**Hand-over after the visit to the state civil protection agency**

The agency equips volunteer search teams with long-range camera drones. It wants a bare hexacopter frame kit, 300 a year. Motors, propellers, electronics, batteries and legs come under other lots of the same tender, so the frame must take them as they are.

**Flight**
- 760 mm wheelbase, the class named in the tender, with 13 and 14 inch propellers.
- 30 N of thrust at each motor.
- 1.5 kg of payload below and a strapped battery of up to 1.5 kg on top.
- Bare frame no heavier than 1.1 kg.

**Transport and handling**
- The bare frame must stow in 950 × 320 × 60 mm.
- One volunteer readies it in gloves, with no tools and no loose parts. Any release must need less than 20 N.
- People grab it by the motors: 100 N sideways there must do no harm.
- A team replaces a broken arm with ordinary hex keys.
- Used outdoors, in damp and grit.

**What it must take**
- Motors up to 46 mm across, on hole circles from 19 mm (M3) to 30 mm (M4).
- Flight controller: 30.5 mm square, M3.
- Payload plate: 60 mm square, M3.
- Two legs, each on a 16 mm square, M3.
- Three panel connectors with 9 × 22 mm bodies, rounded at one end, and M2.5 screws 33 mm apart.
- A front camera 20 mm wide, up to 50 g, held by M2 side screws, its body reaching 8 mm behind them. It must tilt from level to 45 degrees up.

We are a small-batch machine shop. We have no carbon-fibre laminate to work with, and kits are assembled by hand.

## Design

### What the numbers ask

The motors sit on a 380 mm radius, so neighbours are also 380 mm apart. A 14 inch propeller sweeps 356 mm, which leaves 24 mm between discs.

Two loads size an arm. Thrust is 30 N upward. A hand gives 100 N sideways, and that is the harder case for the tube and for anything that stops the arm from swinging.

### Getting 760 mm into a 320 mm case

| Option | Result |
|---|---|
| Fixed arms | 853 × 748 mm; far too wide |
| Arms that unplug | Fits, but leaves loose arms and motor plugs to join in gloves |
| Arms that fold down | The folded arms hang below the plates, and 60 mm of height is not enough |
| **Arms that fold level, on upright pivots** | 853 × 279 × 49 mm; nothing comes off |

The pivots stand 97 mm from the centre, 283 mm short of the motor. The four diagonal arms turn 60 degrees until they lie parallel to the side arms, which stay out. All six arms are alike, so one spare arm fits anywhere. A side arm can fold rearward only while the arm behind it is open; stowing never needs that.

### The tube

At the edge of its root sleeve, 261 mm from the motor, 100 N gives 26.1 N m.

| Tube, 1 mm wall | Section modulus | Stress at 100 N |
|---|---|---|
| 20 mm | 270 mm³ | 97 MPa |
| **25 mm** | 435 mm³ | 60 MPa |

Phenolic laminate, which we can get and cut, bears about 100 MPa. A 25 mm tube of it would carry the 60 MPa, but I estimate about 200 MPa locally, at the sleeve's edge and under the tip clamps, and 30 N of thrust would bend it about 5 mm. So the tubes are rolled carbon, bought in cut and drilled at a higher price. Carbon bears some 400 MPa lengthwise, twice the local stress, and bends about a tenth as much. In a 20 mm tube the local stress would rise to 200 × 97 / 60 = 320 MPa, so I take 25 mm. Its 23 mm bore also carries the motor leads.

### A pivot that fills the gap between the plates

An aluminium root block grips the tube. Its lower trunnion runs in a flanged plastic bush in the bottom plate, and its upper journal in an aluminium seat under the top plate. The stack sets the plate gap: 1 mm flange + 28 mm block + 0.3 mm play + 10.7 mm seat = 40 mm.

Thrust makes 30 N × 283 mm = 8.5 N m. The bearings are 34 mm apart, so each plate takes a level force of 250 N.

Four screws hold each seat. The inboard two run on into spacers. The outboard two end in the seat, because the arm swings beneath them.

### Locking 28 N m with a thumb

| Option | Result |
|---|---|
| Clamping screw | Needs a tool |
| Two spring balls in dimples | With 45 degree dimples at a 12.5 mm radius, each needs about 1,100 N of spring |
| **Sprung bar in tapered notches** | The load goes through solid metal; the springs only lift the bar |

The bar slides in a slot across the journal. Its ends rise 2.5 mm into two notches in the seat, at 0 and at 60 degrees. Each notch carries 28.3 N m / (2 × 12.3 mm) = 1,150 N on a flank 5.4 mm long and 2.5 mm deep, or 85 MPa. The flanks taper by 5 degrees a side. This takes up play, and friction above 0.09 keeps them from camming out.

Two springs of about 1.05 N/mm give 6 N at rest and 13 N with the button pressed 3 mm. The button's face is flush when locked, with its screw head 1.65 mm proud, and stays sunk while the arm is between notches, so a half-open arm shows. The bar has 0.06 mm of clearance in its slot, which lets the motor move about 0.9 mm each way. Seats are handed, three of each, because arms fold both ways.

### Holding the motor level

Two split clamps, 44 mm apart, stand between the motor plate and a lower plate. At 0.5 N m each screw pulls about 830 N. With friction of 0.15, the two clamps resist 2 × 2 × 1,670 N × 0.15 × 12.5 mm = 12.5 N m of twist. A 100 N push at the top of a motor 40 mm tall, 61.5 mm above the tube's axis, makes 6.2 N m. The root must hold this twist too, but its one pinch screw, at 0.35 N m, pulls only about 580 N; its grip, with the pivot screw through the tube's wall, is still to be tested.

I use friction and no cross pin, because a hole under a clamp would weaken the tube where it is squeezed. The plate stands 6 mm above the tube, which clears an M4 cap head and washer. Two 11 mm holes through the tube pass the screws that stand over it.

### Camera fork

The fork turns on a 3 mm pin in a bracket between the plates. A 50 g camera at 18.5 mm needs 9 N mm. A set screw tightened to 0.15 N m presses on the pin with 0.15 N m / (0.2 × 3 mm) = 250 N, which gives 250 × 0.15 × 1.5 × 2 = 110 N mm. Solid stops end the tilt at 0 and 45 degrees.

### Materials and making

| Pieces | Material | Process | What it asks of the shape |
|---|---|---|---|
| Centre, motor and tip plates | Phenolic laminate | Routed from sheet | Rounded inside corners; no tapped holes |
| Arm tube | Rolled carbon | Bought in, cut and drilled to our drawing | Root and tip holes in line |
| Root block, seats, clamp halves | Aluminium 7075-T6 | Milled, anodised | Faces open to a cutter |
| Lock bar | Stainless steel 420 | Milled from hardened bar | Sides and flanks cut from one zero |
| Lock disc | Aluminium 6061-T6 | Turned | Round throughout |
| Lock spring | Stainless steel 304 | Coiled | Closed ends |
| Fork, bracket | PA12 | Powder printed | Threads in metal inserts |

At 300 kits nothing needs a mould or die. Bushes, hexagon spacers, press nuts, inserts, the hinge pin, the lead sleeves and the M3 screws are bought. The screws come precoated with thread lock, and the set screw with a nylon patch.

### Leads and boards

Three motor leads run through each tube and leave its tail between the root spacers, with slack for folding. The pivot screw stands 0.5 mm into the bore, and the carbon conducts, so the kit includes a braided sleeve for each arm's leads. The controller sits at the centre, over a 44 mm hatch in the bottom plate.

### Building it, and changing an arm

1. Build each arm complete. Set the motor plate square to the pivot before tightening the clamps.
2. Pin the fork to its bracket. Press the nuts into the top plate and the bushes into the bottom one; screw the spacers and the bracket to the bottom plate.
3. Stand the arms in their bushes; add springs, bars and seats.
4. Screw down the top plate, which compresses the springs.
5. Screw the discs to the bars. Tighten the pinch screws last, through holes in the bottom plate.

To change a tube, loosen its pinch screw and take out its pivot screw, both from below. The tube then pulls out, and its tip slides off once the clamp screws are loose.

### Check against the brief

| Target | Verdict |
|---|---|
| 760 mm, 14 inch propellers | Met; 24 mm between discs |
| 30 N thrust | To be tested; 18 MPa at the tube's root, and I estimate that the tube bends about 0.5 mm |
| 100 N sideways | To be tested; I estimate about 200 MPa locally, at the sleeve's edge and under the tip clamps, half of the 400 MPa that the tube bears lengthwise, but across its fibres it bears less |
| 1.5 kg payload, 1.5 kg battery | To be tested |
| 950 × 320 × 60 mm | Met; 853 × 279 × 49 mm for the bare frame |
| 1.1 kg | Not yet shown; I estimate 0.97 to 1.03 kg, too close for a guess, so a kit must be weighed before release |
| Release under 20 N, no tools | No tools: met. Gloves: to be tried, as a thumb must push the 24 mm button 3 mm into its opening. Force to be tested; the springs take 13 N, but the tapers may stick after a hard load |
| Hole patterns and connectors | Met; 46 mm motor seat with circles of 19 to 30 mm, squares of 30.5, 60 and 16 mm, connector slots of 9.5 × 23 mm with M2.5 nuts 33 mm apart |
| Camera tilt, 0 to 45 degrees | Range met; the camera fits, with 20.4 mm for its width and 8.2 mm behind its screws; grip under vibration to be tested |
| Arm changed with hex keys | Met for the screws, with a 2 mm key: a tube with both plates in place, a whole arm only with the top plate off; moving a motor on a circle below 30 mm also takes a ball-end key; the agency must be asked for motor leads that unplug, as soldered ones need an iron |
| Outdoors | To be tested; metals are protected, but the lock is unsealed against grit, and in the damp the carbon corrodes aluminium wherever a sleeve's or clamp's anodising wears through |
| 300 a year | Not yet shown; no dedicated dies, but the hours for 12,600 milled pieces a year must be worked out |

The tube is still the main weakness, because its local stress is only an estimate. Before release, one carbon tube must be shown to hold 100 N sideways at the motor while gripped in its sleeve and tip clamps.

I accept two smaller points and leave one open. Without legs the frame rests on its pivot screws, with the bottom plate 3.7 mm off the ground, so a payload needs the legs. On motor circles below 30 mm, the two screws beside the tube need a ball-end key; whether that counts as ordinary is a question for the agency. Seats come in two hands, so each is marked on top: one drilled dot for an arm that folds anticlockwise from above, two for clockwise.

design.py (build123d, millimetres) builds the pieces and their assembly, and ends with product, the parts list, where each made piece names the folder of its shop programs. Its other words: bodies: what moves as one, the first standing still; joins: how the copies of a body hold; joints: a tree, each at 0 in the pose drawn; holds_by: the pair that keeps a setting, or hand, or load; stops: copies that meet at the end of a range; springs: their two ends; order: each copy with the way it comes from, and how far; show: about six seconds of the product at work; carries: the load of its use; yearly: how many are made in a year; spec: the ratings, loads, sizes and flows of such a product; tools: tool points with their payload; tolerances: datums, sizes and fits that matter, by piece.

FILE: design.py
"""Folding six-arm airframe with carbon arm tubes, 760 mm wheelbase, for 13 and 14 inch propellers. Sold bare."""
from math import cos, hypot, radians, sin, sqrt, tan

from build123d import *


# Layout. The fork is at the front (-y). Along an arm, u runs outward from its pivot and v across it.
MOTOR_R = 380
PIVOT_R = 97
ARM_L = MOTOR_R - PIVOT_R
# For stowing, the diagonal arms fold parallel to the side arms. A side arm folds rearward only while the arm behind it is open.
FOLD = 60
ARMS = [("right", 0, 1), ("rear right", 60, -1), ("rear left", 120, 1),
        ("left", 180, -1), ("front left", 240, -1), ("front right", 300, 1)]  # name, bearing, sense of fold

# M3 hardware: ISO 7380 button screws and DIN 7991 countersunk screws, bought precoated with thread lock; hexagon aluminium spacers
M3, M3_PITCH, M3_CLEAR = 3, 0.5, 3.2
HEAD_D, HEAD_H, HEAD_RIM, HEAD_TOP_D, HEAD_DOME_R = 5.7, 1.65, 0.25, 2.6, 3
SUNK_HEAD_D, SUNK_HEAD_RIM, SOCKET_AF, SOCKET_DEPTH = 6, 0.2, 2, 1.2
SCREW_L = {"Top screw, thread lock": 6, "Bottom screw, thread lock": 6, "Short seat screw, thread lock": 6,
           "Long seat screw, thread lock": 12, "Pinch screw, thread lock": 12, "Pivot screw, thread lock": 8,
           "Lock screw, thread lock": 10, "Clamp screw, thread lock": 30, "Tip screw, thread lock": 6}
LOCATING_SCREW_L = 8  # countersunk, so that a motor as wide as its seat lies flat; its tip stays clear of the tube
SPACER_AF, SPACER_THREAD, ROOT_SPACER_L, PLATE_SPACER_L = 5, 8, 35, 40
LEAD_IN = 0.3

# Centre plates
PLATE_T = 2
LOBE_R, LOBE_W, LOBE_CORNER = 119, 37, 1.5
FLANK_R, FLANK_BLEND = 99.5, 35
SHOULDER_Y = 111
NOTCH_X, NOTCH_Y, NOTCH_W = 30, 107, 4.5
REAR_TAB_Y, REAR_TAB_W, REAR_TAB_CORNER = 121, 58, 2.5
FRONT_TAB_Y, FRONT_TAB_W, FRONT_TAB_CORNER = -131, 57, 4
ROOT_U, ROOT_V = 14, 15.5
DISC_OPENING_D = 25
BOARD_PITCH = 30.5  # flight controller pattern, 30.5 x 30.5, M3
CENTRE_SLOT = (32, 8.5)
PORT_D, PORT_X, PORT_Y = 22, 48, 41.5
STRAP_L = 31
STRAP_SLOTS = [(18, 5), (78, 6)]  # x, width
LEAD_SLOT_X, LEAD_SLOT, LEAD_SLOT_CORNER = 31.5, (9, 30.5), 3
SIDE_CROSS_X, REAR_CROSS_Y = 56, 75.5
CROSS_FROM, CROSS_TO, CROSS_SHORT_TO, CROSS_W = 8, 18.5, 16.5, 3.2
REAR_HOLE_X, REAR_HOLE_Y, REAR_HOLE_D = 16, 116.5, 3
REAR_POST_X, REAR_POST_YS = 11, (101, 113.5)
FRONT_POST_X, FRONT_POST_Y = 10, -126.5
PLUG_PITCH, PLUG_Y, PLUG_SLOT, PLUG_CORNER, PLUG_NUT_PITCH = 20, -106.5, (9.5, 23), 1.5, 33
PRESS_NUT_THREAD, PRESS_NUT_PITCH, PRESS_NUT_D, PRESS_NUT_H = 2.5, 0.45, 6, 1.5  # knurled press nut, M2.5
PRESS_NUT_HOLE_D, PRESS_NUT_SHANK_D = 4.6, 4.68  # the knurl measures 4.8, and is drawn as a plain shank
HATCH, WINDOW_CORNER = 44, 4  # opening under the board pattern
REAR_WINDOW = [(38, 16), (72, 16), (80.5, 25), (80.5, 50.5), (71.5, 66), (38, 42.5)]
FRONT_BAY = [(38, -16), (38, -45), (86, -79), (108, -40), (72, -16)]  # open to the flank
SPINE_W, SPINE_WINDOWS = 28, [(44, 28), (-55, 50)]  # y, length
KEY_HOLE_D = 4  # passes a hex key
PAYLOAD_PITCH = 60  # 60 x 60, M3, for a gimbal plate or the hangers of 60 mm payload rails
LEG_X, LEG_PITCH = 70, 16  # 16 x 16, M3, for a landing skid's mount under each side spar

# Arm tube
TUBE_D = 25
TUBE_WALL, TUBE_EDGE = 1, 5  # the edge is what stands beyond the outer clamp's screws
TUBE_TAIL = -12  # from the pivot: it stands out of the root block, which so bears short of its cut end
ACCESS_D, ACCESS_U = 11, 13.2  # pass the two motor screws that stand over the tube, up to M4, and their key

# Root block, with heights from the tube's axis
BLOCK_TAIL, BLOCK_NOSE = -10, 22
BLOCK_AF, BEVEL = 28, 7.8
PAD_Z = BLOCK_AF / 2
STEP_U, STEP_V, STEP_Z, BLOCK_BLEND = 3, 10.3, 9.5, 3.2  # steps lighten the shoulders, before and behind the spring wells
EAR_V, EAR_T, EAR_REAR, EAR_CREST, EAR_NOSE_V = 19.5, 12, 10, 15, 15
PINCH_U, PINCH_V, PINCH_HOLE_D, PINCH_SEAT_D, SLIT_W = 13.5, 16, 3.4, 6, 1
TRUNNION_D, TRUNNION_END = 11.95, -19  # the lower one runs in a 12 mm bush
JOURNAL_D = 19.94  # the upper one runs in the pivot seat
SLOT_W, GUIDE_D, WELL_D, WELL_V = 6, 8.2, 4, 11.2

# Flanged plain bush 12 x 14 x 3, ISO 3547
BUSH_BORE, BUSH_D, BUSH_L, FLANGE_D, FLANGE_T = 12, 14, 3, 20, 1
BUSH_OVERSIZE, BUSH_BORE_OVERSIZE = 0.08, 0.12  # as sold; pressing it in closes its bore to 12 E10

# Lock bar and its two springs
LOCK_L, LOCK_W, LOCK_H = 30, 5.94, 3.5
LOCK_FIT = 0.01  # plus or minus, on each face that guides or bolts
LOCK_TRAVEL, LOCK_BITE = 3, 2.5  # the bite is its depth in the notches
TAPER, TAPER_FROM, TAPER_RUN_OUT = 5, 9.4, 1.8  # degrees a side: the flanks seat without play, and no load cams them out
SPRING_D, SPRING_WIRE, SPRING_COILS, SPRING_FREE, SPRING_L, SPRING_SEAT = 3.7, 0.4, 6, 11, 8, 0.6

# Pivot seat
SEAT_BORE, SEAT_RING_D, SEAT_EAR_W, SEAT_BLEND = 20, 32, 7, 3.5
MARK_D, MARK_DEPTH, MARK_STEP = 1.5, 0.5, 15  # dots on top tell the two hands apart; the step is in degrees
END_PLAY, NOTCH_RESERVE, RECESS_D, RECESS_GAP = 0.3, 0.9, 24.6, 0.2  # the reserve lets a worn bar rise further

# Lock disc, the button that frees the arm
DISC_D = 24
DISC_T, DISC_EDGE, STEM_D, STEM_ROOT = 1.5, 0.3, 8, 0.4

# Heights from the tube's axis
DECK_Z = -PAD_Z - FLANGE_T  # the bottom plate's upper face
BOTTOM_Z = DECK_Z - PLATE_T
TOP_Z = DECK_Z + PLATE_SPACER_L
SEAT_Z = PAD_Z + END_PLAY
LOCK_Z = PAD_Z + LOCK_TRAVEL
DISC_Z = TOP_Z + PLATE_T - DISC_T
JOURNAL_TOP = DISC_Z - LOCK_TRAVEL - RECESS_GAP
WELL_Z = LOCK_Z + SPRING_SEAT - SPRING_L
STEM_L = DISC_Z - LOCK_Z - LOCK_H
AXIS_Z = HEAD_H - TRUNNION_END  # without legs, the frame lies on its six pivot screws

# Heights in the pivot seat, from its underside
SEAT_H, SEAT_EAR_Z, RECESS_Z = TOP_Z - SEAT_Z, DECK_Z + ROOT_SPACER_L - SEAT_Z, JOURNAL_TOP - SEAT_Z
TRACK_H = LOCK_Z + LOCK_H - LOCK_BITE - SEAT_Z
NOTCH_H = LOCK_BITE + NOTCH_RESERVE

# Arm tip, with u from the motor axis
MOTOR_PLATE_T, TIP_PLATE_T = 3, 1.5
TIP_W, TIP_END, TIP_BULGE_D, TIP_BLEND, TIP_CORNER = 39, 26, 46, 20, 1.5
NOSE_END, NOSE_R, NOSE_CORNER = 46.5, 40, 10
LOOP_U, LOOP, LOOP_CORNER = 34.5, (14, 26), 3.5
SHAFT_HOLE_D = 9.5
MOTOR_SLOTS, M3_CIRCLE, M4_CIRCLE, M4_CLEAR = 8, 19, 30, 4.2  # motor patterns from 19 mm (M3) to 30 mm (M4)
TIP_OPENING_D = 36
CLAMP_U, CLAMP_V = 22, 15.5
CLAMP_W, CLAMP_H, LOWER_CLAMP_H = 38, 18.5, 16.5  # the upper half leaves 6 mm over the tube, for an M4 cap head and its washer
CLAMP_T, CLAMP_GAP = 6, 1  # the gap stays open when the halves grip the tube
TUBE_L = ARM_L + CLAMP_U + TUBE_EDGE - TUBE_TAIL

# Fork, with y from its tilt axis
TILT = 45
TILT_Y, TILT_Z = -135.5, (TOP_Z + DECK_Z) / 2
FORK_ROOT_W, FORK_SPLAY, FORK_SPLAY_FROM, FORK_L, CHEEK_T, FORK_BLEND = 18.5, 17, 3, 22, 3.8, 1.5
FORK_HUB_R, FORK_GAP, FORK_PLAY, FORK_TIP_H, FORK_TIP_CORNER = 4.5, 9, 0.4, 8, 3
BAR_T, BAR_GAP, BAR_FROM, HORN_FROM, HORN_TO = 2.4, 0.6, 240, 3, 7.5  # the bar begins at that bearing
CAMERA_Y, CAMERA_HOLE_D = -18.5, 2.2  # M2 side screws of a 20 mm camera, with a 2.5 mm spacer each side
CAMERA_SEAT_D, CAMERA_GAP, CAMERA_SPAN = 4.5, 25, 30
CAMERA_ROOM_W, CAMERA_BACK = 20.4, 8.2  # room for its body, behind the screws
PIN_D, PIN_L, PIN_RUN_D = 3, 20, 3.3  # hinge pin, knurled at one end
PIN_KNURL_D, PIN_KNURL_L = 3.08, 5  # the knurl measures 3.25, and is drawn as a plain band
COLUMN_D, COLUMN_HOLE_L, WEB_T, WEB_H = 8, 5.5, 4.5, 18
TONGUE_W = FORK_GAP - 2 * FORK_PLAY
TONGUE_TOP, BEAK, BEAK_CORNER = 7, 5, 2
HEEL_Y = FRONT_POST_Y - TILT_Y - COLUMN_D / 2
INSERT_D, INSERT_L, SET_SCREW_L, SET_SCREW_AF = 4, 4, 6, 1.5  # heat-set insert and ISO 4026 screw, M3

ON_FLOOR = (Align.CENTER, Align.CENTER, Align.MIN)
HANGING = (Align.CENTER, Align.CENTER, Align.MAX)


def polar(angle, r, v=0):
    """The point r along a bearing and v to its left."""
    c, s = cos(radians(angle)), sin(radians(angle))
    return (r * c - v * s, r * s + v * c)


def both_sides(x, y):
    return [(x, y), (-x, y)]


def corners_near(sketch, points):
    return [sketch.vertices().sort_by_distance((x, y, 0))[0] for x, y in points]


PIVOTS = [polar(a, PIVOT_R) for _, a, _ in ARMS]
ROOT_SPACERS = [polar(a, PIVOT_R - ROOT_U, v) for _, a, _ in ARMS for v in (-ROOT_V, ROOT_V)]
SEAT_SCREWS = [polar(a, PIVOT_R + ROOT_U, v) for _, a, _ in ARMS for v in (-ROOT_V, ROOT_V)]
KEY_HOLES = [polar(a, PIVOT_R + PINCH_U, -PINCH_V) for _, a, _ in ARMS]  # a hex key reaches each pinch screw from below
PLATE_SPACERS = [*both_sides(SIDE_CROSS_X, 0), *(p for y in REAR_POST_YS for p in both_sides(REAR_POST_X, y))]
FRONT_POSTS = both_sides(FRONT_POST_X, FRONT_POST_Y)
COLUMNS = both_sides(FRONT_POST_X, FRONT_POST_Y - TILT_Y)  # the same two places, from the tilt axis
TOP_SCREWS = PLATE_SPACERS + FRONT_POSTS
BOTTOM_SCREWS = ROOT_SPACERS + TOP_SCREWS
WELLS = [(0, -WELL_V), (0, WELL_V)]
PLUGS = [(k * PLUG_PITCH, PLUG_Y) for k in (-1, 0, 1)]
PRESS_NUTS = [(x, y + k * PLUG_NUT_PITCH / 2) for x, y in PLUGS for k in (-1, 1)]
CLAMP_US = (-CLAMP_U, CLAMP_U)
TIP_SCREWS = [(u, v) for u in CLAMP_US for v in (-CLAMP_V, CLAMP_V)]


def centre_outline():
    """Six lobes, hollow flanks between them, and a notched tab at each end."""
    lobe = LOBE_W / 2
    out, along = polar(-30, LOBE_R, lobe)
    flat = -along - sqrt(FLANK_BLEND**2 - (FLANK_R + FLANK_BLEND - out) ** 2)
    shoulder = ((LOBE_R - SHOULDER_Y * sin(radians(60))) / cos(radians(60)), SHOULDER_Y)
    notch_lip = (NOTCH_X + NOTCH_W, SHOULDER_Y)
    with BuildSketch() as outline:
        with BuildLine():
            Line((LOBE_R, 0), (LOBE_R, lobe))
            RadiusArc((LOBE_R, lobe), polar(30, FLANK_R, -flat), FLANK_BLEND)
            Line(polar(30, FLANK_R, -flat), polar(30, FLANK_R, flat))
            RadiusArc(polar(30, FLANK_R, flat), polar(60, LOBE_R, -lobe), FLANK_BLEND)
            Polyline(polar(60, LOBE_R, -lobe), shoulder, notch_lip, (NOTCH_X + NOTCH_W, NOTCH_Y))
            ThreePointArc((NOTCH_X + NOTCH_W, NOTCH_Y), (NOTCH_X + NOTCH_W / 2, NOTCH_Y - NOTCH_W / 2), (NOTCH_X, NOTCH_Y))
            mirror(about=Plane.XZ)
            Polyline((NOTCH_X, NOTCH_Y), (REAR_TAB_W / 2, REAR_TAB_Y), (0, REAR_TAB_Y))
            Polyline((NOTCH_X, -NOTCH_Y), (FRONT_TAB_W / 2, FRONT_TAB_Y), (0, FRONT_TAB_Y))
            mirror(about=Plane.YZ)
        make_face()
        lobe_corners = [(LOBE_R, lobe), polar(60, LOBE_R, -lobe), shoulder, notch_lip]
        fillet(corners_near(outline, [p for x, y in lobe_corners for k in (1, -1) for p in both_sides(x, k * y)]), LOBE_CORNER)
        fillet(corners_near(outline, both_sides(REAR_TAB_W / 2, REAR_TAB_Y)), REAR_TAB_CORNER)
        fillet(corners_near(outline, both_sides(FRONT_TAB_W / 2, FRONT_TAB_Y)), FRONT_TAB_CORNER)
    return outline.sketch


def make_top_plate():
    with BuildPart() as plate:
        extrude(centre_outline(), PLATE_T, dir=(0, 0, 1))
        with BuildSketch():
            with Locations(*PIVOTS):
                Circle(DISC_OPENING_D / 2)
            with GridLocations(2 * PORT_X, 2 * PORT_Y, 2, 2):
                Circle(PORT_D / 2)
            SlotOverall(*CENTRE_SLOT, rotation=90)
            for x, width in STRAP_SLOTS:
                with GridLocations(2 * x, 2 * PORT_Y, 2, 2):
                    SlotOverall(STRAP_L, width, rotation=90)
            with Locations(*both_sides(LEAD_SLOT_X, 0)):
                RectangleRounded(*LEAD_SLOT, LEAD_SLOT_CORNER)
            # Three crosses for masts and dampers; the side ones are shorter toward the middle
            for x, y, inward in ((SIDE_CROSS_X, 0, 180), (-SIDE_CROSS_X, 0, 0), (0, REAR_CROSS_Y, None)):
                for angle in range(0, 360, 90):
                    reach = CROSS_SHORT_TO if angle == inward else CROSS_TO
                    with Locations(Pos(x, y) * Pos(polar(angle, (CROSS_FROM + reach) / 2))):
                        SlotOverall(reach - CROSS_FROM, CROSS_W, rotation=angle)
            # Three keyed slots for panel connectors
            width, length = PLUG_SLOT
            with Locations(*PLUGS):
                SlotOverall(length, width, rotation=90)
                with Locations((0, -length / 4)):
                    RectangleRounded(width, length / 2, PLUG_CORNER)
        extrude(amount=PLATE_T, mode=Mode.SUBTRACT)
        with Locations(*ROOT_SPACERS, *SEAT_SCREWS, *TOP_SCREWS, (0, REAR_CROSS_Y)):
            Hole(M3_CLEAR / 2)
        with GridLocations(BOARD_PITCH, BOARD_PITCH, 2, 2):
            Hole(M3_CLEAR / 2)
        with Locations(*both_sides(REAR_HOLE_X, REAR_HOLE_Y)):
            Hole(REAR_HOLE_D / 2)
        with Locations(*PRESS_NUTS):
            Hole(PRESS_NUT_HOLE_D / 2)
    return plate.part


def make_bottom_plate():
    outline = centre_outline()
    with BuildPart() as plate:
        extrude(outline, PLATE_T, dir=(0, 0, 1))
        with BuildSketch() as windows:
            Polygon(*REAR_WINDOW, align=None)
            Polygon(*FRONT_BAY, align=None)
            mirror(about=Plane.YZ)
            Rectangle(HATCH, HATCH)
            for y, length in SPINE_WINDOWS:
                with Locations((0, y)):
                    Rectangle(SPINE_W, length)
            fillet(windows.vertices(), WINDOW_CORNER)
        extrude(amount=PLATE_T, dir=(0, 0, 1), mode=Mode.SUBTRACT)
        lips = [e for e in plate.edges(Select.LAST).filter_by(Axis.Z) if outline.wire().distance_to(e) < 0.01]
        fillet(lips, WINDOW_CORNER)
        with Locations(*[(x, y, PLATE_T) for x, y in PIVOTS]):
            CounterSinkHole(BUSH_D / 2, BUSH_D / 2 + LEAD_IN, counter_sink_angle=90)
        with Locations(*BOTTOM_SCREWS):
            Hole(M3_CLEAR / 2)
        with Locations(*KEY_HOLES):
            Hole(KEY_HOLE_D / 2)
        with GridLocations(PAYLOAD_PITCH, PAYLOAD_PITCH, 2, 2):
            Hole(M3_CLEAR / 2)
        with Locations(*both_sides(LEG_X, 0)):
            with GridLocations(LEG_PITCH, LEG_PITCH, 2, 2):
                Hole(M3_CLEAR / 2)
    return plate.part


def tip_outline(end):
    """A strip from the inboard clamp out to end, with a round seat for the motor."""
    with BuildSketch() as outline:
        with Locations((-TIP_END, 0)):
            Rectangle(TIP_END + end, TIP_W, align=(Align.MIN, Align.CENTER))
        Circle(TIP_BULGE_D / 2)
        fillet([p for p in outline.vertices() if abs(hypot(p.X, p.Y) - TIP_BULGE_D / 2) < 0.01], TIP_BLEND)
        fillet([p for p in outline.vertices() if abs(abs(p.X) - TIP_END) < 0.01], TIP_CORNER)
    return outline.sketch


def make_motor_plate():
    with BuildPart() as plate:
        with BuildSketch() as outline:
            add(tip_outline(NOSE_END))
            with Locations((NOSE_END - NOSE_R, 0)):
                Circle(NOSE_R, mode=Mode.INTERSECT)
            fillet([p for p in outline.vertices() if p.X > LOOP_U and abs(p.Y) > 1], NOSE_CORNER)
            with Locations((LOOP_U, 0)):
                RectangleRounded(*LOOP, LOOP_CORNER, mode=Mode.SUBTRACT)
            with PolarLocations((M3_CIRCLE + M4_CIRCLE) / 4, MOTOR_SLOTS):
                SlotCenterToCenter((M4_CIRCLE - M3_CIRCLE) / 2, M3_CLEAR, mode=Mode.SUBTRACT)
            with PolarLocations(M4_CIRCLE / 2, MOTOR_SLOTS):
                Circle(M4_CLEAR / 2, mode=Mode.SUBTRACT)
        extrude(amount=MOTOR_PLATE_T)
        Hole(SHAFT_HOLE_D / 2)
        with Locations(*TIP_SCREWS):
            Hole(M3_CLEAR / 2)
        with Locations(*[(u, 0, MOTOR_PLATE_T) for u in CLAMP_US]):
            CounterSinkHole(M3_CLEAR / 2, SUNK_HEAD_D / 2 + SUNK_HEAD_RIM, counter_sink_angle=90)
    return plate.part


def make_tip_plate():
    with BuildPart() as plate:
        extrude(tip_outline(TIP_END), TIP_PLATE_T)
        Hole(TIP_OPENING_D / 2)
        with Locations(*TIP_SCREWS):
            Hole(M3_CLEAR / 2)
    return plate.part


def make_arm_tube():
    """Along x, from the pivot. The pivot screw passes through its wall; under the tip clamps the wall is whole."""
    with BuildPart() as tube:
        with BuildSketch(Plane.YZ.offset(TUBE_TAIL)):
            Circle(TUBE_D / 2)
            Circle(TUBE_D / 2 - TUBE_WALL, mode=Mode.SUBTRACT)
        extrude(amount=TUBE_L)
        chamfer(tube.edges().filter_by(GeomType.CIRCLE).group_by(SortBy.RADIUS)[0], LEAD_IN)
        Cylinder(M3_CLEAR / 2, TUBE_D, align=HANGING, mode=Mode.SUBTRACT)
        with Locations((ARM_L - ACCESS_U, 0, 0), (ARM_L + ACCESS_U, 0, 0)):
            Hole(ACCESS_D / 2, TUBE_D)
    return tube.part


def clamp_outline(height):
    """Half a clamp, about the tube's axis, x."""
    with BuildSketch(Plane.YZ) as outline:
        with Locations((0, CLAMP_GAP / 2)):
            Rectangle(CLAMP_W, height - CLAMP_GAP / 2, align=(Align.CENTER, Align.MIN))
        Circle(TUBE_D / 2, mode=Mode.SUBTRACT)
    return outline.sketch


def make_clamp_half():
    """The upper half. Its crown is tapped for the locating screw, which centres it under the motor plate."""
    with BuildPart() as half:
        extrude(clamp_outline(CLAMP_H), CLAMP_T / 2, both=True)
        with Locations((0, -CLAMP_V, CLAMP_H), (0, CLAMP_V, CLAMP_H)):
            Hole(M3_CLEAR / 2)
        with Locations((0, 0, CLAMP_H)):
            Hole(M3 / 2)
    return half.part


def make_lower_clamp_half():
    """Its crown is whole. Each end is tapped through, for a clamp screw from one side and a tip screw from the other."""
    with BuildPart() as half:
        extrude(clamp_outline(LOWER_CLAMP_H), CLAMP_T / 2, both=True)
        with Locations((0, -CLAMP_V, LOWER_CLAMP_H), (0, CLAMP_V, LOWER_CLAMP_H)):
            Hole(M3 / 2)
    return half.part


def block_plan(ear):
    """The sleeve from above, with or without the ear for its pinch screw."""
    with BuildSketch() as plan:
        with Locations((BLOCK_TAIL, 0)):
            Rectangle(BLOCK_NOSE - BLOCK_TAIL, BLOCK_AF, align=(Align.MIN, Align.CENTER))
        if ear:
            Polygon((EAR_REAR, 0), (EAR_REAR, -EAR_V), (EAR_CREST, -EAR_V), (BLOCK_NOSE, -EAR_NOSE_V), (BLOCK_NOSE, 0), align=None)
            fillet(corners_near(plan, [(EAR_REAR, -PAD_Z)]), BLOCK_BLEND)
    return plan.sketch


def make_root_block():
    """A slit sleeve with a trunnion below and a slotted journal above. The lock bar slides in the slot, on two springs."""
    with BuildPart() as block:
        extrude(block_plan(ear=False), PAD_Z, both=True)
        chamfer(block.edges().filter_by(Axis.X).group_by(Axis.Z)[0], BEVEL)
        extrude(block_plan(ear=True), EAR_T / 2, both=True)
        with BuildSketch(Plane.XY.offset(STEP_Z)):
            with GridLocations(2 * STEP_U + BLOCK_AF, 2 * STEP_V + BLOCK_AF, 2, 2):
                RectangleRounded(BLOCK_AF, BLOCK_AF, BLOCK_BLEND)
        extrude(amount=PAD_Z - STEP_Z, mode=Mode.SUBTRACT)
        Cylinder(TRUNNION_D / 2, -TRUNNION_END, align=HANGING)
        Cylinder(JOURNAL_D / 2, JOURNAL_TOP, align=ON_FLOOR)
        ends = block.edges().filter_by(GeomType.CIRCLE).group_by(Axis.Z)
        chamfer(ends[0] + ends[-1], LEAD_IN)
        # The lock: a slot for the bar, a guide for the disc's stem, two spring wells, and room for the lock screw's tip
        with BuildSketch(Plane.XZ):
            wall = [(SLOT_W / 2, PAD_Z), (SLOT_W / 2, JOURNAL_TOP - LEAD_IN), (SLOT_W / 2 + LEAD_IN, JOURNAL_TOP)]
            Polygon(*wall, *((-u, z) for u, z in reversed(wall)), align=None)
        extrude(amount=PAD_Z, both=True, mode=Mode.SUBTRACT)
        with Locations((0, 0, JOURNAL_TOP)):
            CounterSinkHole(GUIDE_D / 2, GUIDE_D / 2 + LEAD_IN, JOURNAL_TOP - LOCK_H - PAD_Z + LEAD_IN, counter_sink_angle=90)
        with Locations(*[(u, v, WELL_Z) for u, v in (*WELLS, (0, 0))]):
            Cylinder(WELL_D / 2, SPRING_L, align=ON_FLOOR, mode=Mode.SUBTRACT)
        # The tube's seat
        with BuildSketch(Plane.YZ):
            Circle(TUBE_D / 2)
        extrude(amount=BLOCK_NOSE, both=True, mode=Mode.SUBTRACT)
        chamfer(block.edges().filter_by(GeomType.CIRCLE).group_by(Axis.X)[-1].filter_by(lambda e: e.radius > TUBE_D / 2 - 0.01), LEAD_IN)
        with BuildSketch(Plane.YZ):
            with Locations((-EAR_V, 0)):
                Rectangle(EAR_V, SLIT_W, align=(Align.MIN, Align.CENTER))
        extrude(amount=BLOCK_NOSE, both=True, mode=Mode.SUBTRACT)
        Cylinder(M3 / 2, -TRUNNION_END, align=HANGING, mode=Mode.SUBTRACT)
        with Locations((PINCH_U, -PINCH_V, 0)):
            Hole(M3 / 2, EAR_T)
            Cylinder(PINCH_HOLE_D / 2, EAR_T, align=HANGING, mode=Mode.SUBTRACT)
        with Locations((PINCH_U, -PINCH_V, -EAR_T / 2)):
            Cylinder(PINCH_SEAT_D / 2, BEVEL, align=HANGING, mode=Mode.SUBTRACT)
    return block.part


def flank(height):
    """Half the width of the lock bar's ends and of their notches, at that height above the notch's mouth."""
    return LOCK_W / 2 - height * tan(radians(TAPER))


def make_pivot_seat(marks=1):
    """Hangs under the top plate, for an arm that folds anticlockwise. The pressed lock bar swings in two tracks, whose end walls stop
    the arm; at either end it springs up into a pair of tapered notches. The lands between the tracks take the arm's thrust."""
    with BuildPart() as seat:
        with BuildSketch(Plane.XY.offset(SEAT_EAR_Z)) as outline:
            for u, v in [*both_sides(ROOT_U, ROOT_V), *both_sides(ROOT_U, -ROOT_V)]:
                SlotCenterPoint((u / 2, v / 2), (u, v), SEAT_EAR_W)
            Circle(SEAT_RING_D / 2)
            fillet([p for p in outline.vertices() if abs(hypot(p.X, p.Y) - SEAT_RING_D / 2) < 0.01 and abs(p.Y) > 1], SEAT_BLEND)
        extrude(amount=SEAT_H - SEAT_EAR_Z)
        with BuildSketch():
            Circle(SEAT_RING_D / 2)
        extrude(amount=SEAT_EAR_Z)
        with BuildSketch(Plane.XZ):
            Polygon((0, 0), (SEAT_BORE / 2 + LEAD_IN, 0), (SEAT_BORE / 2, LEAD_IN), (SEAT_BORE / 2, RECESS_Z),
                    (RECESS_D / 2, RECESS_Z), (RECESS_D / 2, SEAT_H), (0, SEAT_H), align=None)
        revolve(axis=Axis.Z, mode=Mode.SUBTRACT)
        with BuildSketch():
            with PolarLocations(0, 2):
                Polygon((0, 0), polar(90, SEAT_RING_D), polar(90 + FOLD, SEAT_RING_D), align=None)
        extrude(amount=TRACK_H, mode=Mode.SUBTRACT)
        with BuildSketch(Plane.XZ, Plane.XZ.rotated((0, 0, FOLD))):
            wall = [(flank(0), 0), (flank(0), TRACK_H), (flank(NOTCH_H), TRACK_H + NOTCH_H)]
            Polygon(*wall, *((-u, z) for u, z in reversed(wall)), align=None)
        extrude(amount=SEAT_RING_D, both=True, mode=Mode.SUBTRACT)
        with Locations((-ROOT_U, -ROOT_V), (-ROOT_U, ROOT_V)):
            Hole(M3_CLEAR / 2)
        with Locations((ROOT_U, -ROOT_V), (ROOT_U, ROOT_V)):
            Hole(M3 / 2)
        with Locations(*[(*polar(k * MARK_STEP, (RECESS_D + SEAT_RING_D) / 4), SEAT_H) for k in range(marks)]):
            Cylinder(MARK_D / 2, MARK_DEPTH, align=HANGING, mode=Mode.SUBTRACT)
    return seat.part


def make_mirrored_seat():
    """For an arm that folds clockwise. It has two dots."""
    return mirror(make_pivot_seat(marks=2), about=Plane.XZ)


def make_lock_bar():
    """Along y. Its middle slides in the root block's slot, and its tapered ends bolt the arm to the seat."""
    with BuildPart() as bar:
        Box(LOCK_W, LOCK_L, LOCK_H, align=ON_FLOOR)
        with BuildSketch(Plane.XY.offset(LOCK_H)):
            with Locations((-flank(LOCK_BITE), TAPER_FROM - TAPER_RUN_OUT)):
                RectangleRounded(LOCK_W, LOCK_L / 2, TAPER_RUN_OUT, align=(Align.MAX, Align.MIN))
            mirror(about=Plane.XZ)
        tapers = extrude(amount=-LOCK_H, taper=TAPER, mode=Mode.SUBTRACT)
        mirror(tapers, about=Plane.YZ, mode=Mode.SUBTRACT)
        with Locations(*WELLS):
            Cylinder(WELL_D / 2, SPRING_SEAT, align=ON_FLOOR, mode=Mode.SUBTRACT)
        Hole(M3 / 2)
    return bar.part


def make_lock_spring():
    with BuildPart() as spring:
        Cylinder(SPRING_D / 2, SPRING_L, align=ON_FLOOR)
        Hole(SPRING_D / 2 - SPRING_WIRE)
    return spring.part


def make_lock_disc():
    """Its stem is screwed to the lock bar for good. It lies flush with the top plate while the arm is locked, and sunk while it is not."""
    with BuildPart() as disc:
        with BuildSketch(Plane.XZ) as section:
            Polygon((0, -STEM_L), (STEM_D / 2, -STEM_L), (STEM_D / 2, 0), (DISC_D / 2, 0), (DISC_D / 2, DISC_T), (0, DISC_T), align=None)
            chamfer(corners_near(section, [(DISC_D / 2, DISC_T), (STEM_D / 2, -STEM_L)]), DISC_EDGE)
            fillet(corners_near(section, [(STEM_D / 2, 0)]), STEM_ROOT)
        revolve(axis=Axis.Z)
        Hole(M3_CLEAR / 2)
    return disc.part


def on_cheek(y, depth=0):
    """The point at y on the fork's right cheek, depth inside its outer face."""
    splay = radians(FORK_SPLAY)
    return (FORK_ROOT_W / 2 + (FORK_SPLAY_FROM - y) * tan(splay) - depth / cos(splay), y)


def make_fork():
    """About its tilt axis, x. The bar under the hubs meets the bracket when level, and the horns above them at full tilt."""
    inner, outer = FORK_HUB_R + BAR_GAP, FORK_HUB_R + BAR_GAP + BAR_T
    tip = [(-FORK_L, -FORK_TIP_H / 2), (-FORK_L, FORK_TIP_H / 2)]
    with BuildPart() as fork:
        # Side outline: the cheek, its horn, and the bar beneath its hub
        with BuildSketch(Plane.YZ) as cheek:
            with BuildLine():
                Polyline(polar(BAR_FROM, outer), *tip, polar(TILT, HEEL_Y, HORN_TO), polar(TILT, HEEL_Y, HORN_FROM), polar(TILT, FORK_HUB_R))
                RadiusArc(polar(TILT, FORK_HUB_R), polar(-TILT, FORK_HUB_R), FORK_HUB_R)
                Polyline(polar(-TILT, FORK_HUB_R), (HEEL_Y, -inner), (HEEL_Y, -outer), (0, -outer))
                RadiusArc((0, -outer), polar(BAR_FROM, outer), outer)
            make_face()
            fillet(corners_near(cheek, tip), FORK_TIP_CORNER)
        extrude(amount=FORK_L, both=True)
        # Plan outline: two splayed cheeks with round ends, eased inside for the camera's rear corners
        with BuildSketch() as plan:
            blends = [on_cheek(-FORK_L), on_cheek(-FORK_L, CHEEK_T), on_cheek(-BEAK, CHEEK_T)]
            side = [(FORK_ROOT_W / 2, HEEL_Y), on_cheek(FORK_SPLAY_FROM), *blends]
            Polygon(*reversed(side), *((-x, y) for x, y in side), align=None)
            fillet(corners_near(plan, [p for x, y in blends for p in both_sides(x, y)]), FORK_BLEND)
            with Locations((0, CAMERA_Y)):
                Rectangle(CAMERA_ROOM_W, 2 * CAMERA_BACK, mode=Mode.SUBTRACT)
        extrude(amount=FORK_L, both=True, mode=Mode.INTERSECT)
        # Room for the bracket's tongue
        with BuildSketch(Plane.YZ):
            Circle(inner)
            Polygon((0, -inner), (outer, -inner), (outer, FORK_L), (-FORK_L, FORK_L), polar(BAR_FROM, FORK_L), (0, 0), align=None)
        extrude(amount=FORK_GAP / 2, both=True, mode=Mode.SUBTRACT)
        with BuildSketch(Plane.YZ):
            Circle(PIN_D / 2)
            with Locations((CAMERA_Y, 0)):
                Circle(CAMERA_HOLE_D / 2)
        extrude(amount=FORK_L, both=True, mode=Mode.SUBTRACT)
        # Square seats for the camera's spacers and screw heads
        with Locations(*[Pos(0, CAMERA_Y) * Rot(0, way * 90, 0) for way in (1, -1)]):
            Cylinder(CAMERA_SEAT_D / 2, CAMERA_GAP / 2, align=ON_FLOOR, mode=Mode.SUBTRACT)
            with Locations((0, 0, CAMERA_SPAN / 2)):
                Cylinder(CAMERA_SEAT_D / 2, CHEEK_T, align=ON_FLOOR, mode=Mode.SUBTRACT)
    return fork.part


def make_fork_bracket():
    """Its two columns are screwed to both plates, through inserts. A set screw in its tongue bears on the fork's pin."""
    with BuildPart() as bracket:
        with Locations(*COLUMNS):
            Cylinder(COLUMN_D / 2, PLATE_SPACER_L)
        with Locations((0, HEEL_Y, 0)):
            Box(2 * FRONT_POST_X, WEB_T, WEB_H, align=(Align.CENTER, Align.MIN, Align.CENTER))
        with BuildSketch(Plane.YZ) as tongue:
            Circle(FORK_HUB_R)
            Polygon((0, -FORK_HUB_R), (HEEL_Y, -FORK_HUB_R), (HEEL_Y, TONGUE_TOP), (-BEAK, TONGUE_TOP), (-BEAK, 0), (0, 0), align=None)
            fillet(corners_near(tongue, [(-BEAK, TONGUE_TOP)]), BEAK_CORNER)
            Circle(PIN_RUN_D / 2, mode=Mode.SUBTRACT)
        extrude(amount=TONGUE_W / 2, both=True)
        with Locations(*[(x, y, end * (PLATE_SPACER_L - COLUMN_HOLE_L) / 2) for x, y in COLUMNS for end in (1, -1)]):
            Cylinder(INSERT_D / 2, COLUMN_HOLE_L, mode=Mode.SUBTRACT)
        Cylinder(INSERT_D / 2, TONGUE_TOP, align=ON_FLOOR, mode=Mode.SUBTRACT)
    return bracket.part


def make_screw(length):
    with BuildPart() as screw:
        with BuildSketch(Plane.XZ):
            with BuildLine():
                Polyline((HEAD_TOP_D / 2, HEAD_H), (0, HEAD_H), (0, 0), (HEAD_D / 2, 0), (HEAD_D / 2, HEAD_RIM))
                RadiusArc((HEAD_TOP_D / 2, HEAD_H), (HEAD_D / 2, HEAD_RIM), HEAD_DOME_R)
            make_face()
        revolve(axis=Axis.Z)
        Cylinder(M3 / 2, length, align=HANGING)
        chamfer(screw.edges().filter_by(GeomType.CIRCLE).sort_by(Axis.Z)[0], LEAD_IN)
        with BuildSketch(Plane.XY.offset(HEAD_H)):
            RegularPolygon(SOCKET_AF / 2, 6, major_radius=False)
        extrude(amount=-SOCKET_DEPTH, mode=Mode.SUBTRACT)
    return screw.part


def make_locating_screw():
    with BuildPart() as screw:
        with BuildSketch(Plane.XZ):
            Polygon((0, 0), (0, -LOCATING_SCREW_L), (M3 / 2, -LOCATING_SCREW_L), (M3 / 2, -SUNK_HEAD_RIM - (SUNK_HEAD_D - M3) / 2),
                    (SUNK_HEAD_D / 2, -SUNK_HEAD_RIM), (SUNK_HEAD_D / 2, 0), align=None)
        revolve(axis=Axis.Z)
        chamfer(screw.edges().filter_by(GeomType.CIRCLE).sort_by(Axis.Z)[0], LEAD_IN)
        with BuildSketch():
            RegularPolygon(SOCKET_AF / 2, 6, major_radius=False)
        extrude(amount=-SOCKET_DEPTH, mode=Mode.SUBTRACT)
    return screw.part


def make_set_screw():
    with BuildPart() as screw:
        Cylinder(M3 / 2, SET_SCREW_L, align=HANGING)
        chamfer(screw.edges().filter_by(GeomType.CIRCLE), LEAD_IN)
        with BuildSketch():
            RegularPolygon(SET_SCREW_AF / 2, 6, major_radius=False)
        extrude(amount=-SOCKET_DEPTH, mode=Mode.SUBTRACT)
    return screw.part


def make_spacer(length):
    with BuildPart() as spacer:
        with BuildSketch():
            RegularPolygon(SPACER_AF / 2, 6, major_radius=False)
        extrude(amount=length)
        Hole(M3 / 2, SPACER_THREAD)
        with Locations((0, 0, length)):
            Hole(M3 / 2, SPACER_THREAD)
    return spacer.part


def make_bush():
    with BuildPart() as bush:
        Cylinder(FLANGE_D / 2, FLANGE_T, align=ON_FLOOR)
        Cylinder((BUSH_D + BUSH_OVERSIZE) / 2, BUSH_L, align=ON_FLOOR)
        Hole((BUSH_BORE + BUSH_BORE_OVERSIZE) / 2)
    return bush.part


def make_press_nut():
    with BuildPart() as nut:
        Cylinder(PRESS_NUT_SHANK_D / 2, PLATE_T, align=ON_FLOOR)
        Cylinder(PRESS_NUT_D / 2, PRESS_NUT_H, align=HANGING)
        Hole(PRESS_NUT_THREAD / 2)
    return nut.part


def make_insert():
    with BuildPart() as insert:
        Cylinder(INSERT_D / 2, INSERT_L, align=HANGING)
        Hole(M3 / 2)
    return insert.part


def make_pin():
    with BuildPart() as pin:
        Cylinder(PIN_D / 2, PIN_L, align=ON_FLOOR)
        chamfer(pin.edges().filter_by(GeomType.CIRCLE).sort_by(Axis.Z)[0], LEAD_IN)
        with Locations((0, 0, PIN_L)):
            Cylinder(PIN_KNURL_D / 2, PIN_KNURL_L, align=HANGING)
    return pin.part

if __name__ == "__main__":
    top_plate, bottom_plate, motor_plate, tip_plate = make_top_plate(), make_bottom_plate(), make_motor_plate(), make_tip_plate()
    tube, clamp_half, lower_half, root_block = make_arm_tube(), make_clamp_half(), make_lower_clamp_half(), make_root_block()
    seat, mirrored_seat = make_pivot_seat(), make_mirrored_seat()
    bar, spring, disc, fork, bracket = make_lock_bar(), make_lock_spring(), make_lock_disc(), make_fork(), make_fork_bracket()
    screw = {name: make_screw(length) for name, length in SCREW_L.items()}
    root_spacer, plate_spacer = make_spacer(ROOT_SPACER_L), make_spacer(PLATE_SPACER_L)
    locating_screw, bush, press_nut, insert = make_locating_screw(), make_bush(), make_press_nut(), make_insert()

    over = Rot(180, 0, 0)
    hub = Pos(0, 0, AXIS_Z)
    roots = [hub * Rot(0, 0, angle) * Pos(PIVOT_R, 0, 0) for _, angle, _ in ARMS]
    tips = [root * Pos(ARM_L, 0, 0) for root in roots]
    tilt = hub * Pos(0, TILT_Y, TILT_Z)
    column_ends = [Pos(x, y) * end * Pos(0, 0, PLATE_SPACER_L / 2) for end in (Rot(0, 0, 0), over) for x, y in COLUMNS]
    assembly = Compound(children=[
        hub * Pos(0, 0, BOTTOM_Z) * bottom_plate,  # Bottom plate-1
        hub * Pos(0, 0, TOP_Z) * top_plate,  # Top plate-1
        *[hub * Pos(x, y, TOP_Z) * press_nut for x, y in PRESS_NUTS],  # Press nut
        *[hub * Pos(x, y, DECK_Z) * root_spacer for x, y in ROOT_SPACERS],  # Root spacer
        *[hub * Pos(x, y, DECK_Z) * plate_spacer for x, y in PLATE_SPACERS],  # Plate spacer
        *[hub * Pos(x, y, BOTTOM_Z) * over * screw["Bottom screw, thread lock"] for x, y in BOTTOM_SCREWS],  # Bottom screw, thread lock
        *[hub * Pos(x, y, TOP_Z + PLATE_T) * screw["Top screw, thread lock"] for x, y in TOP_SCREWS],  # Top screw, thread lock
        *[hub * Pos(x, y, TOP_Z + PLATE_T) * screw["Long seat screw, thread lock"] for x, y in ROOT_SPACERS],  # Long seat screw, thread lock
        *[hub * Pos(x, y, TOP_Z + PLATE_T) * screw["Short seat screw, thread lock"] for x, y in SEAT_SCREWS],  # Short seat screw, thread lock
        *[root * Pos(0, 0, SEAT_Z) * seat for root, (_, _, sense) in zip(roots, ARMS) if sense > 0],  # Pivot seat
        *[root * Pos(0, 0, SEAT_Z) * mirrored_seat for root, (_, _, sense) in zip(roots, ARMS) if sense < 0],  # Mirrored pivot seat
        *[root * Pos(0, 0, -PAD_Z) * over * bush for root in roots],  # Lower bush
        *[root * root_block for root in roots],  # Root block
        *[root * Pos(PINCH_U, -PINCH_V, -EAR_T / 2) * over * screw["Pinch screw, thread lock"] for root in roots],  # Pinch screw, thread lock
        *[root * Pos(u, v, WELL_Z) * spring for root in roots for u, v in WELLS],  # Lock spring
        *[root * Pos(0, 0, LOCK_Z) * bar for root in roots],  # Lock bar
        *[root * Pos(0, 0, DISC_Z) * disc for root in roots],  # Lock disc
        *[root * Pos(0, 0, DISC_Z + DISC_T) * screw["Lock screw, thread lock"] for root in roots],  # Lock screw, thread lock
        *[root * Pos(0, 0, TRUNNION_END) * over * screw["Pivot screw, thread lock"] for root in roots],  # Pivot screw, thread lock
        *[root * tube for root in roots],  # Arm tube
        *[tip * Pos(u, 0, 0) * clamp_half for tip in tips for u in CLAMP_US],  # Clamp half
        *[tip * Pos(u, 0, 0) * over * lower_half for tip in tips for u in CLAMP_US],  # Lower clamp half
        *[tip * Pos(0, 0, CLAMP_H) * motor_plate for tip in tips],  # Motor plate
        *[tip * Pos(0, 0, -LOWER_CLAMP_H - TIP_PLATE_T) * tip_plate for tip in tips],  # Tip plate
        *[tip * Pos(u, 0, CLAMP_H + MOTOR_PLATE_T) * locating_screw for tip in tips for u in CLAMP_US],  # Locating screw, thread lock
        *[tip * Pos(u, v, CLAMP_H + MOTOR_PLATE_T) * screw["Clamp screw, thread lock"] for tip in tips for u, v in TIP_SCREWS],  # Clamp screw, thread lock
        *[tip * Pos(u, v, -LOWER_CLAMP_H - TIP_PLATE_T) * over * screw["Tip screw, thread lock"] for tip in tips for u, v in TIP_SCREWS],  # Tip screw, thread lock
        tilt * bracket,  # Fork bracket-1
        tilt * fork,  # Fork-1
        tilt * Pos(-PIN_L / 2, 0, 0) * Rot(0, 90, 0) * make_pin(),  # Fork pin-1
        *[tilt * place * insert for place in (Pos(0, 0, TONGUE_TOP), *column_ends)],  # Insert
        tilt * Pos(0, 0, PIN_D / 2 + SET_SCREW_L) * make_set_screw(),  # Tilt set screw, nylon patch-1
    ])


def copies(piece, count, arm):
    """The names of one arm's copies of a piece, of which each arm has count."""
    return [f"{piece}-{arm * count + k + 1}" for k in range(count)]


def all_of(piece, places=ARMS):
    return copies(piece, len(places), 0)


def every(kind, value, arms=ARMS):
    """That joint of each arm, at one value."""
    return {f"{name} {kind}": value for name, _, _ in arms}


def tapped(start, end, d=M3, pitch=M3_PITCH):
    return {"male": False, "d": d, "pitch": pitch, "from": list(start), "to": list(end)}


def bought_spacer(length):
    return {"bought": f"hexagon aluminium spacer M3 x {length:g}, {SPACER_AF} mm across flats, tapped at both ends",
            "material": ALUMINIUM, "finish": "black anodised aluminium",
            "threads": [tapped((0, 0, 0), (0, 0, SPACER_THREAD)), tapped((0, 0, length), (0, 0, length - SPACER_THREAD))]}


def lock_faces(*points):
    """Holds the face through each point, and its twin across the slot, to the lock's fit."""
    return {"general": "ISO 2768-mK", "features": [{"at": [side * u, v, z], "place": LOCK_FIT} for u, v, z in points for side in (1, -1)]}


UP, DOWN = [0, 0, 1], [0, 0, -1]
PHENOLIC, CARBON = "phenolic laminate", "carbon-fibre laminate"  # the carbon tubes are bought in, cut and drilled
ALUMINIUM, HARD_ALUMINIUM = "aluminium 6061-T6", "aluminium 7075-T6"
STAINLESS, SPRING_STEEL = "stainless steel 420", "stainless steel 304"  # the 420 bar is bought quenched and tempered
MATT_CARBON, DARK_CARBON = "#808db3 plastic", "#2c2d36 plastic"
BLACK_STEEL = {"material": "bolt steel 23MnB4", "finish": "black zinc flake"}
ARM_PIECES = {"Root block": 1, "Pinch screw, thread lock": 1, "Pivot screw, thread lock": 1, "Lock spring": 2, "Arm tube": 1,
              "Clamp half": 2, "Lower clamp half": 2, "Motor plate": 1, "Tip plate": 1,
              "Locating screw, thread lock": 2, "Clamp screw, thread lock": 4, "Tip screw, thread lock": 4}
SENSES = [sense for _, _, sense in ARMS]
SEATS = [f"{'Pivot seat' if sense > 0 else 'Mirrored pivot seat'}-{SENSES[:i + 1].count(sense)}" for i, sense in enumerate(SENSES)]
INSERTS = copies("Insert", 1 + 2 * len(COLUMNS), 0)  # in the tongue, the columns' tops and their feet

bodies, joints, stops, joins, springs, arm_groups = {"hub": ["Bottom plate-1"]}, [], [], [], [], []
for i, (name, angle, sense) in enumerate(ARMS):
    n, at, outward = i + 1, [*PIVOTS[i], AXIS_Z], [*polar(angle, 1), 0]
    uppers, lowers, latch = copies("Clamp half", 2, i), copies("Lower clamp half", 2, i), [f"Lock bar-{n}", SEATS[i]]
    bodies[f"{name} arm"] = [c for piece, count in ARM_PIECES.items() for c in copies(piece, count, i)]
    bodies[f"{name} button"] = [f"Lock bar-{n}", f"Lock disc-{n}", f"Lock screw, thread lock-{n}"]
    joints += [
        {"name": f"{name} fold", "type": "hinge", "on": "hub", "moves": f"{name} arm", "at": at, "axis": [0, 0, sense], "range": [0, FOLD],
         "after": {f"{name} lock": LOCK_TRAVEL}, "holds_by": latch},
        {"name": f"{name} lock", "type": "slide", "on": f"{name} arm", "moves": f"{name} button", "at": at, "axis": DOWN, "range": [0, LOCK_TRAVEL]}]
    stops += [{"joint": f"{name} fold", "at": 0, "between": latch}, {"joint": f"{name} fold", "at": FOLD, "between": latch},
              {"joint": f"{name} lock", "at": 0, "between": latch},
              {"joint": f"{name} lock", "at": LOCK_TRAVEL, "between": [f"Lock bar-{n}", f"Root block-{n}"]}]
    springs += [{"copy": spring, "from": [f"{name} arm", [*polar(angle, PIVOT_R + u, v), AXIS_Z + WELL_Z]],
                 "to": [f"{name} button", [*polar(angle, PIVOT_R + u, v), AXIS_Z + WELL_Z + SPRING_L]]}
                for spring, (u, v) in zip(copies("Lock spring", 2, i), WELLS)]
    joins += [*([f"Arm tube-{n}", clamp, "clamp"] for clamp in (f"Root block-{n}", *uppers, *lowers)), [f"Lower bush-{n}", "Bottom plate-1", "press"]]
    arm_groups += [
        {"group": f"{name} arm", "steps": [
            {"put": [f"Root block-{n}"]},
            {"put": [f"Arm tube-{n}"], "from": outward, "travel": 35},
            {"put": [f"Pivot screw, thread lock-{n}", f"Pinch screw, thread lock-{n}"], "from": DOWN, "travel": 28},
            {"put": uppers, "from": UP, "travel": 20},
            {"put": [f"Motor plate-{n}"], "from": UP, "travel": 10},
            {"put": copies("Locating screw, thread lock", 2, i), "from": UP, "travel": 12},
            {"put": lowers, "from": DOWN, "travel": 20},
            {"put": copies("Clamp screw, thread lock", 4, i), "from": UP, "travel": 35},
            {"put": [f"Tip plate-{n}"], "from": DOWN, "travel": 10},
            {"put": copies("Tip screw, thread lock", 4, i), "from": DOWN, "travel": 10}]}]

# Each spacer is held by its flats while its screw goes in
BOTTOM_SCREW_COPIES = all_of("Bottom screw, thread lock", BOTTOM_SCREWS)
spacer_steps = [step for spacer, screw in zip(all_of("Root spacer", ROOT_SPACERS) + all_of("Plate spacer", PLATE_SPACERS), BOTTOM_SCREW_COPIES)
                for step in ({"put": [spacer], "from": UP, "travel": 10}, {"put": [screw], "from": DOWN, "travel": 12})]

DIAGONALS, SIDES = [arm for arm in ARMS if arm[1] % 180], [arm for arm in ARMS if not arm[1] % 180]

# Tightening, on top of what its thread lock or patch takes: pinch screws 0.35 N m, clamp screws and screws in inserts 0.5 N m,
# tilt set screw 0.15 N m, all others 1 N m.
# Each motor plate is set square to its pivot, and over the tube's two access holes, before its clamp screws are tightened.
# The pinch screws are tightened last, through the bottom plate. With its pinch and pivot screws out, a tube pulls out of its root.
# The kit has no motors, boards, leads or legs. The buyer's motor leads run through each tube and leave its root between the spacers.
# The kit includes a braided sleeve for each arm's leads, which is not drawn.
product = {
    "name": "Folding hexacopter frame kit, 760 mm",
    "yearly": 300,
    "pieces": {
        "Top plate": {"folder": "top_plate", "material": PHENOLIC, "finish": MATT_CARBON},
        "Bottom plate": {"folder": "bottom_plate", "material": PHENOLIC, "finish": DARK_CARBON},
        "Motor plate": {"folder": "motor_plate", "material": PHENOLIC, "finish": MATT_CARBON},
        "Tip plate": {"folder": "tip_plate", "material": PHENOLIC, "finish": DARK_CARBON},
        "Arm tube": {"folder": "arm_tube", "material": CARBON, "finish": DARK_CARBON},
        "Clamp half": {"folder": "clamp_half", "material": HARD_ALUMINIUM, "finish": "#ececea anodised aluminium"},
        "Lower clamp half": {"folder": "lower_clamp_half", "material": HARD_ALUMINIUM, "finish": "#ececea anodised aluminium"},
        "Root block": {"folder": "root_block", "material": HARD_ALUMINIUM, "finish": "black anodised aluminium"},
        "Pivot seat": {"folder": "pivot_seat", "material": HARD_ALUMINIUM, "finish": "black anodised aluminium"},
        "Mirrored pivot seat": {"folder": "mirrored_seat", "material": HARD_ALUMINIUM, "finish": "black anodised aluminium"},
        "Lock bar": {"folder": "lock_bar", "material": STAINLESS, "finish": "stainless steel"},
        "Lock spring": {"folder": "lock_spring", "material": SPRING_STEEL, "finish": "stainless steel"},
        "Lock disc": {"folder": "lock_disc", "material": ALUMINIUM, "finish": "#7885aa anodised aluminium"},
        "Fork": {"folder": "fork", "material": "PA12", "finish": "black plastic"},
        "Fork bracket": {"folder": "fork_bracket", "material": "PA12", "finish": "black plastic"},
        "Lower bush": {"bought": "flanged polymer plain bush 12 x 14 x 3, flange 20 x 1, bore E10 after pressing in",
                       "material": "acetal (POM)", "finish": "dark grey plastic"},
        "Root spacer": bought_spacer(ROOT_SPACER_L),
        "Plate spacer": bought_spacer(PLATE_SPACER_L),
        "Press nut": {"bought": "knurled press nut M2.5 for 2 mm laminate", "material": "stainless steel 304", "finish": "stainless steel",
                      "threads": [tapped((0, 0, PLATE_T), (0, 0, -PRESS_NUT_H), PRESS_NUT_THREAD, PRESS_NUT_PITCH)]},
        **{name: {"bought": f"ISO7380 M3x{length}", **BLACK_STEEL} for name, length in SCREW_L.items()},
        "Locating screw, thread lock": {"bought": f"DIN 7991 countersunk socket screw M3 x {LOCATING_SCREW_L}", **BLACK_STEEL,
                                        "threads": [{**tapped((0, 0, -SUNK_HEAD_D / 2), (0, 0, -LOCATING_SCREW_L)), "male": True}]},
        "Fork pin": {"bought": "knurled hinge pin 3 x 20", "material": "stainless steel 304", "finish": "stainless steel"},
        "Insert": {"bought": "INSERT M3x4"},
        "Tilt set screw, nylon patch": {"bought": "ISO4026 M3x6", "finish": "stainless steel"},
    },
    "bodies": {**bodies, "fork": ["Fork-1", "Fork pin-1"]},
    "joins": [*joins, *([nut, "Top plate-1", "press"] for nut in all_of("Press nut", PRESS_NUTS)),
              ["Fork pin-1", "Fork-1", "press"],
              *([insert, "Fork bracket-1", "press"] for insert in INSERTS)],  # the inserts are set in hot
    "joints": [*joints, {"name": "camera tilt", "type": "hinge", "on": "hub", "moves": "fork", "at": [0, TILT_Y, AXIS_Z + TILT_Z], "axis": [-1, 0, 0],
                         "range": [0, TILT], "holds_by": ["Tilt set screw, nylon patch-1", "Fork pin-1"]}],
    "stops": [*stops, *({"joint": "camera tilt", "at": at, "between": ["Fork-1", "Fork bracket-1"]} for at in (0, TILT))],
    "springs": springs,
    "tolerances": {
        "Root block": lock_faces((SLOT_W / 2, GUIDE_D, LOCK_Z)),
        "Lock bar": lock_faces((LOCK_W / 2, 0, LOCK_H / 2), (flank(LOCK_BITE / 2), WELL_V, LOCK_H - LOCK_BITE / 2)),
        **dict.fromkeys(("Pivot seat", "Mirrored pivot seat"), lock_faces((flank(LOCK_BITE / 2), WELL_V, TRACK_H + LOCK_BITE / 2)))},
    "order": [
        *arm_groups,
        {"group": "fork", "steps": [
            {"put": ["Fork bracket-1"]},
            {"put": INSERTS[:3], "from": UP, "travel": 20},
            {"put": INSERTS[3:], "from": DOWN, "travel": 8},
            {"put": ["Fork-1"], "from": DOWN, "travel": 25},
            {"put": ["Fork pin-1"], "from": [1, 0, 0], "travel": 30},
            {"put": ["Tilt set screw, nylon patch-1"], "from": UP, "travel": 18}]},
        {"group": "top plate", "steps": [{"put": ["Top plate-1"]}, {"put": all_of("Press nut", PRESS_NUTS), "from": DOWN, "travel": 5}]},
        {"put": ["Bottom plate-1"]},
        {"put": all_of("Lower bush"), "from": UP, "travel": 6},
        *spacer_steps,
        {"put": ["@fork"], "from": UP, "travel": 45},
        {"put": BOTTOM_SCREW_COPIES[-len(FRONT_POSTS):], "from": DOWN, "travel": 12},
        *({"put": [f"@{name} arm"], "from": UP, "travel": 50} for name, _, _ in ARMS),
        {"put": all_of("Lock spring", springs), "from": UP, "travel": 18},
        {"put": all_of("Lock bar"), "from": UP, "travel": 10},
        {"put": SEATS, "from": UP, "travel": 14},
        {"put": ["@top plate"], "from": UP, "travel": 15},
        {"put": all_of("Long seat screw, thread lock", ROOT_SPACERS) + all_of("Short seat screw, thread lock", SEAT_SCREWS)
                + all_of("Top screw, thread lock", TOP_SCREWS), "from": UP, "travel": 16},
        {"put": all_of("Lock disc"), "from": UP, "travel": 10},
        {"put": all_of("Lock screw, thread lock"), "from": UP, "travel": 15}],
    "show": [
        {"move": every("lock", LOCK_TRAVEL, DIAGONALS), "seconds": 0.3},
        {"move": every("fold", FOLD, DIAGONALS), "seconds": 1.3},
        {"move": every("lock", 0, DIAGONALS), "seconds": 0.3},
        {"move": every("lock", LOCK_TRAVEL, DIAGONALS), "seconds": 0.3},
        {"move": every("fold", 0, DIAGONALS), "seconds": 1.2},
        {"move": {**every("lock", 0, DIAGONALS), **every("lock", LOCK_TRAVEL, SIDES)}, "seconds": 0.3},
        {"move": {**every("fold", FOLD, SIDES), "camera tilt": TILT}, "seconds": 1.1},
        {"move": {**every("fold", 0, SIDES), "camera tilt": 0}, "seconds": 1.1},
        {"move": every("lock", 0, SIDES), "seconds": 0.3}],
    "tools": [{"on": "Bottom plate-1", "at": [0, 0, AXIS_Z + BOTTOM_Z], "payload_kg": 1.5}],  # amid the four payload holes
    "carries": [{"on": ["Top plate-1"], "newtons": 15}, {"on": ["Bottom plate-1"], "newtons": 15}],  # battery, payload
    "spec": {
        "grams": 965,
        "size": [2 * (MOTOR_R + NOSE_END), None, None],
        "use": "outdoor",
        "mates": [["Top plate-1", f"holes {BOARD_PITCH}"], ["Motor plate-1", f"PCD {M4_CIRCLE}"],
                  ["Bottom plate-1", f"holes {PAYLOAD_PITCH}"], ["Bottom plate-1", f"holes {LEG_PITCH}"]],
        "loads": [{"on": "Motor plate-1", "newtons": 30, "way": UP, "at": [MOTOR_R, 0, AXIS_Z + CLAMP_H]},  # full thrust
                  {"joint": "right fold", "newtons": 100}]},  # a hand, against the lock and its stops
}
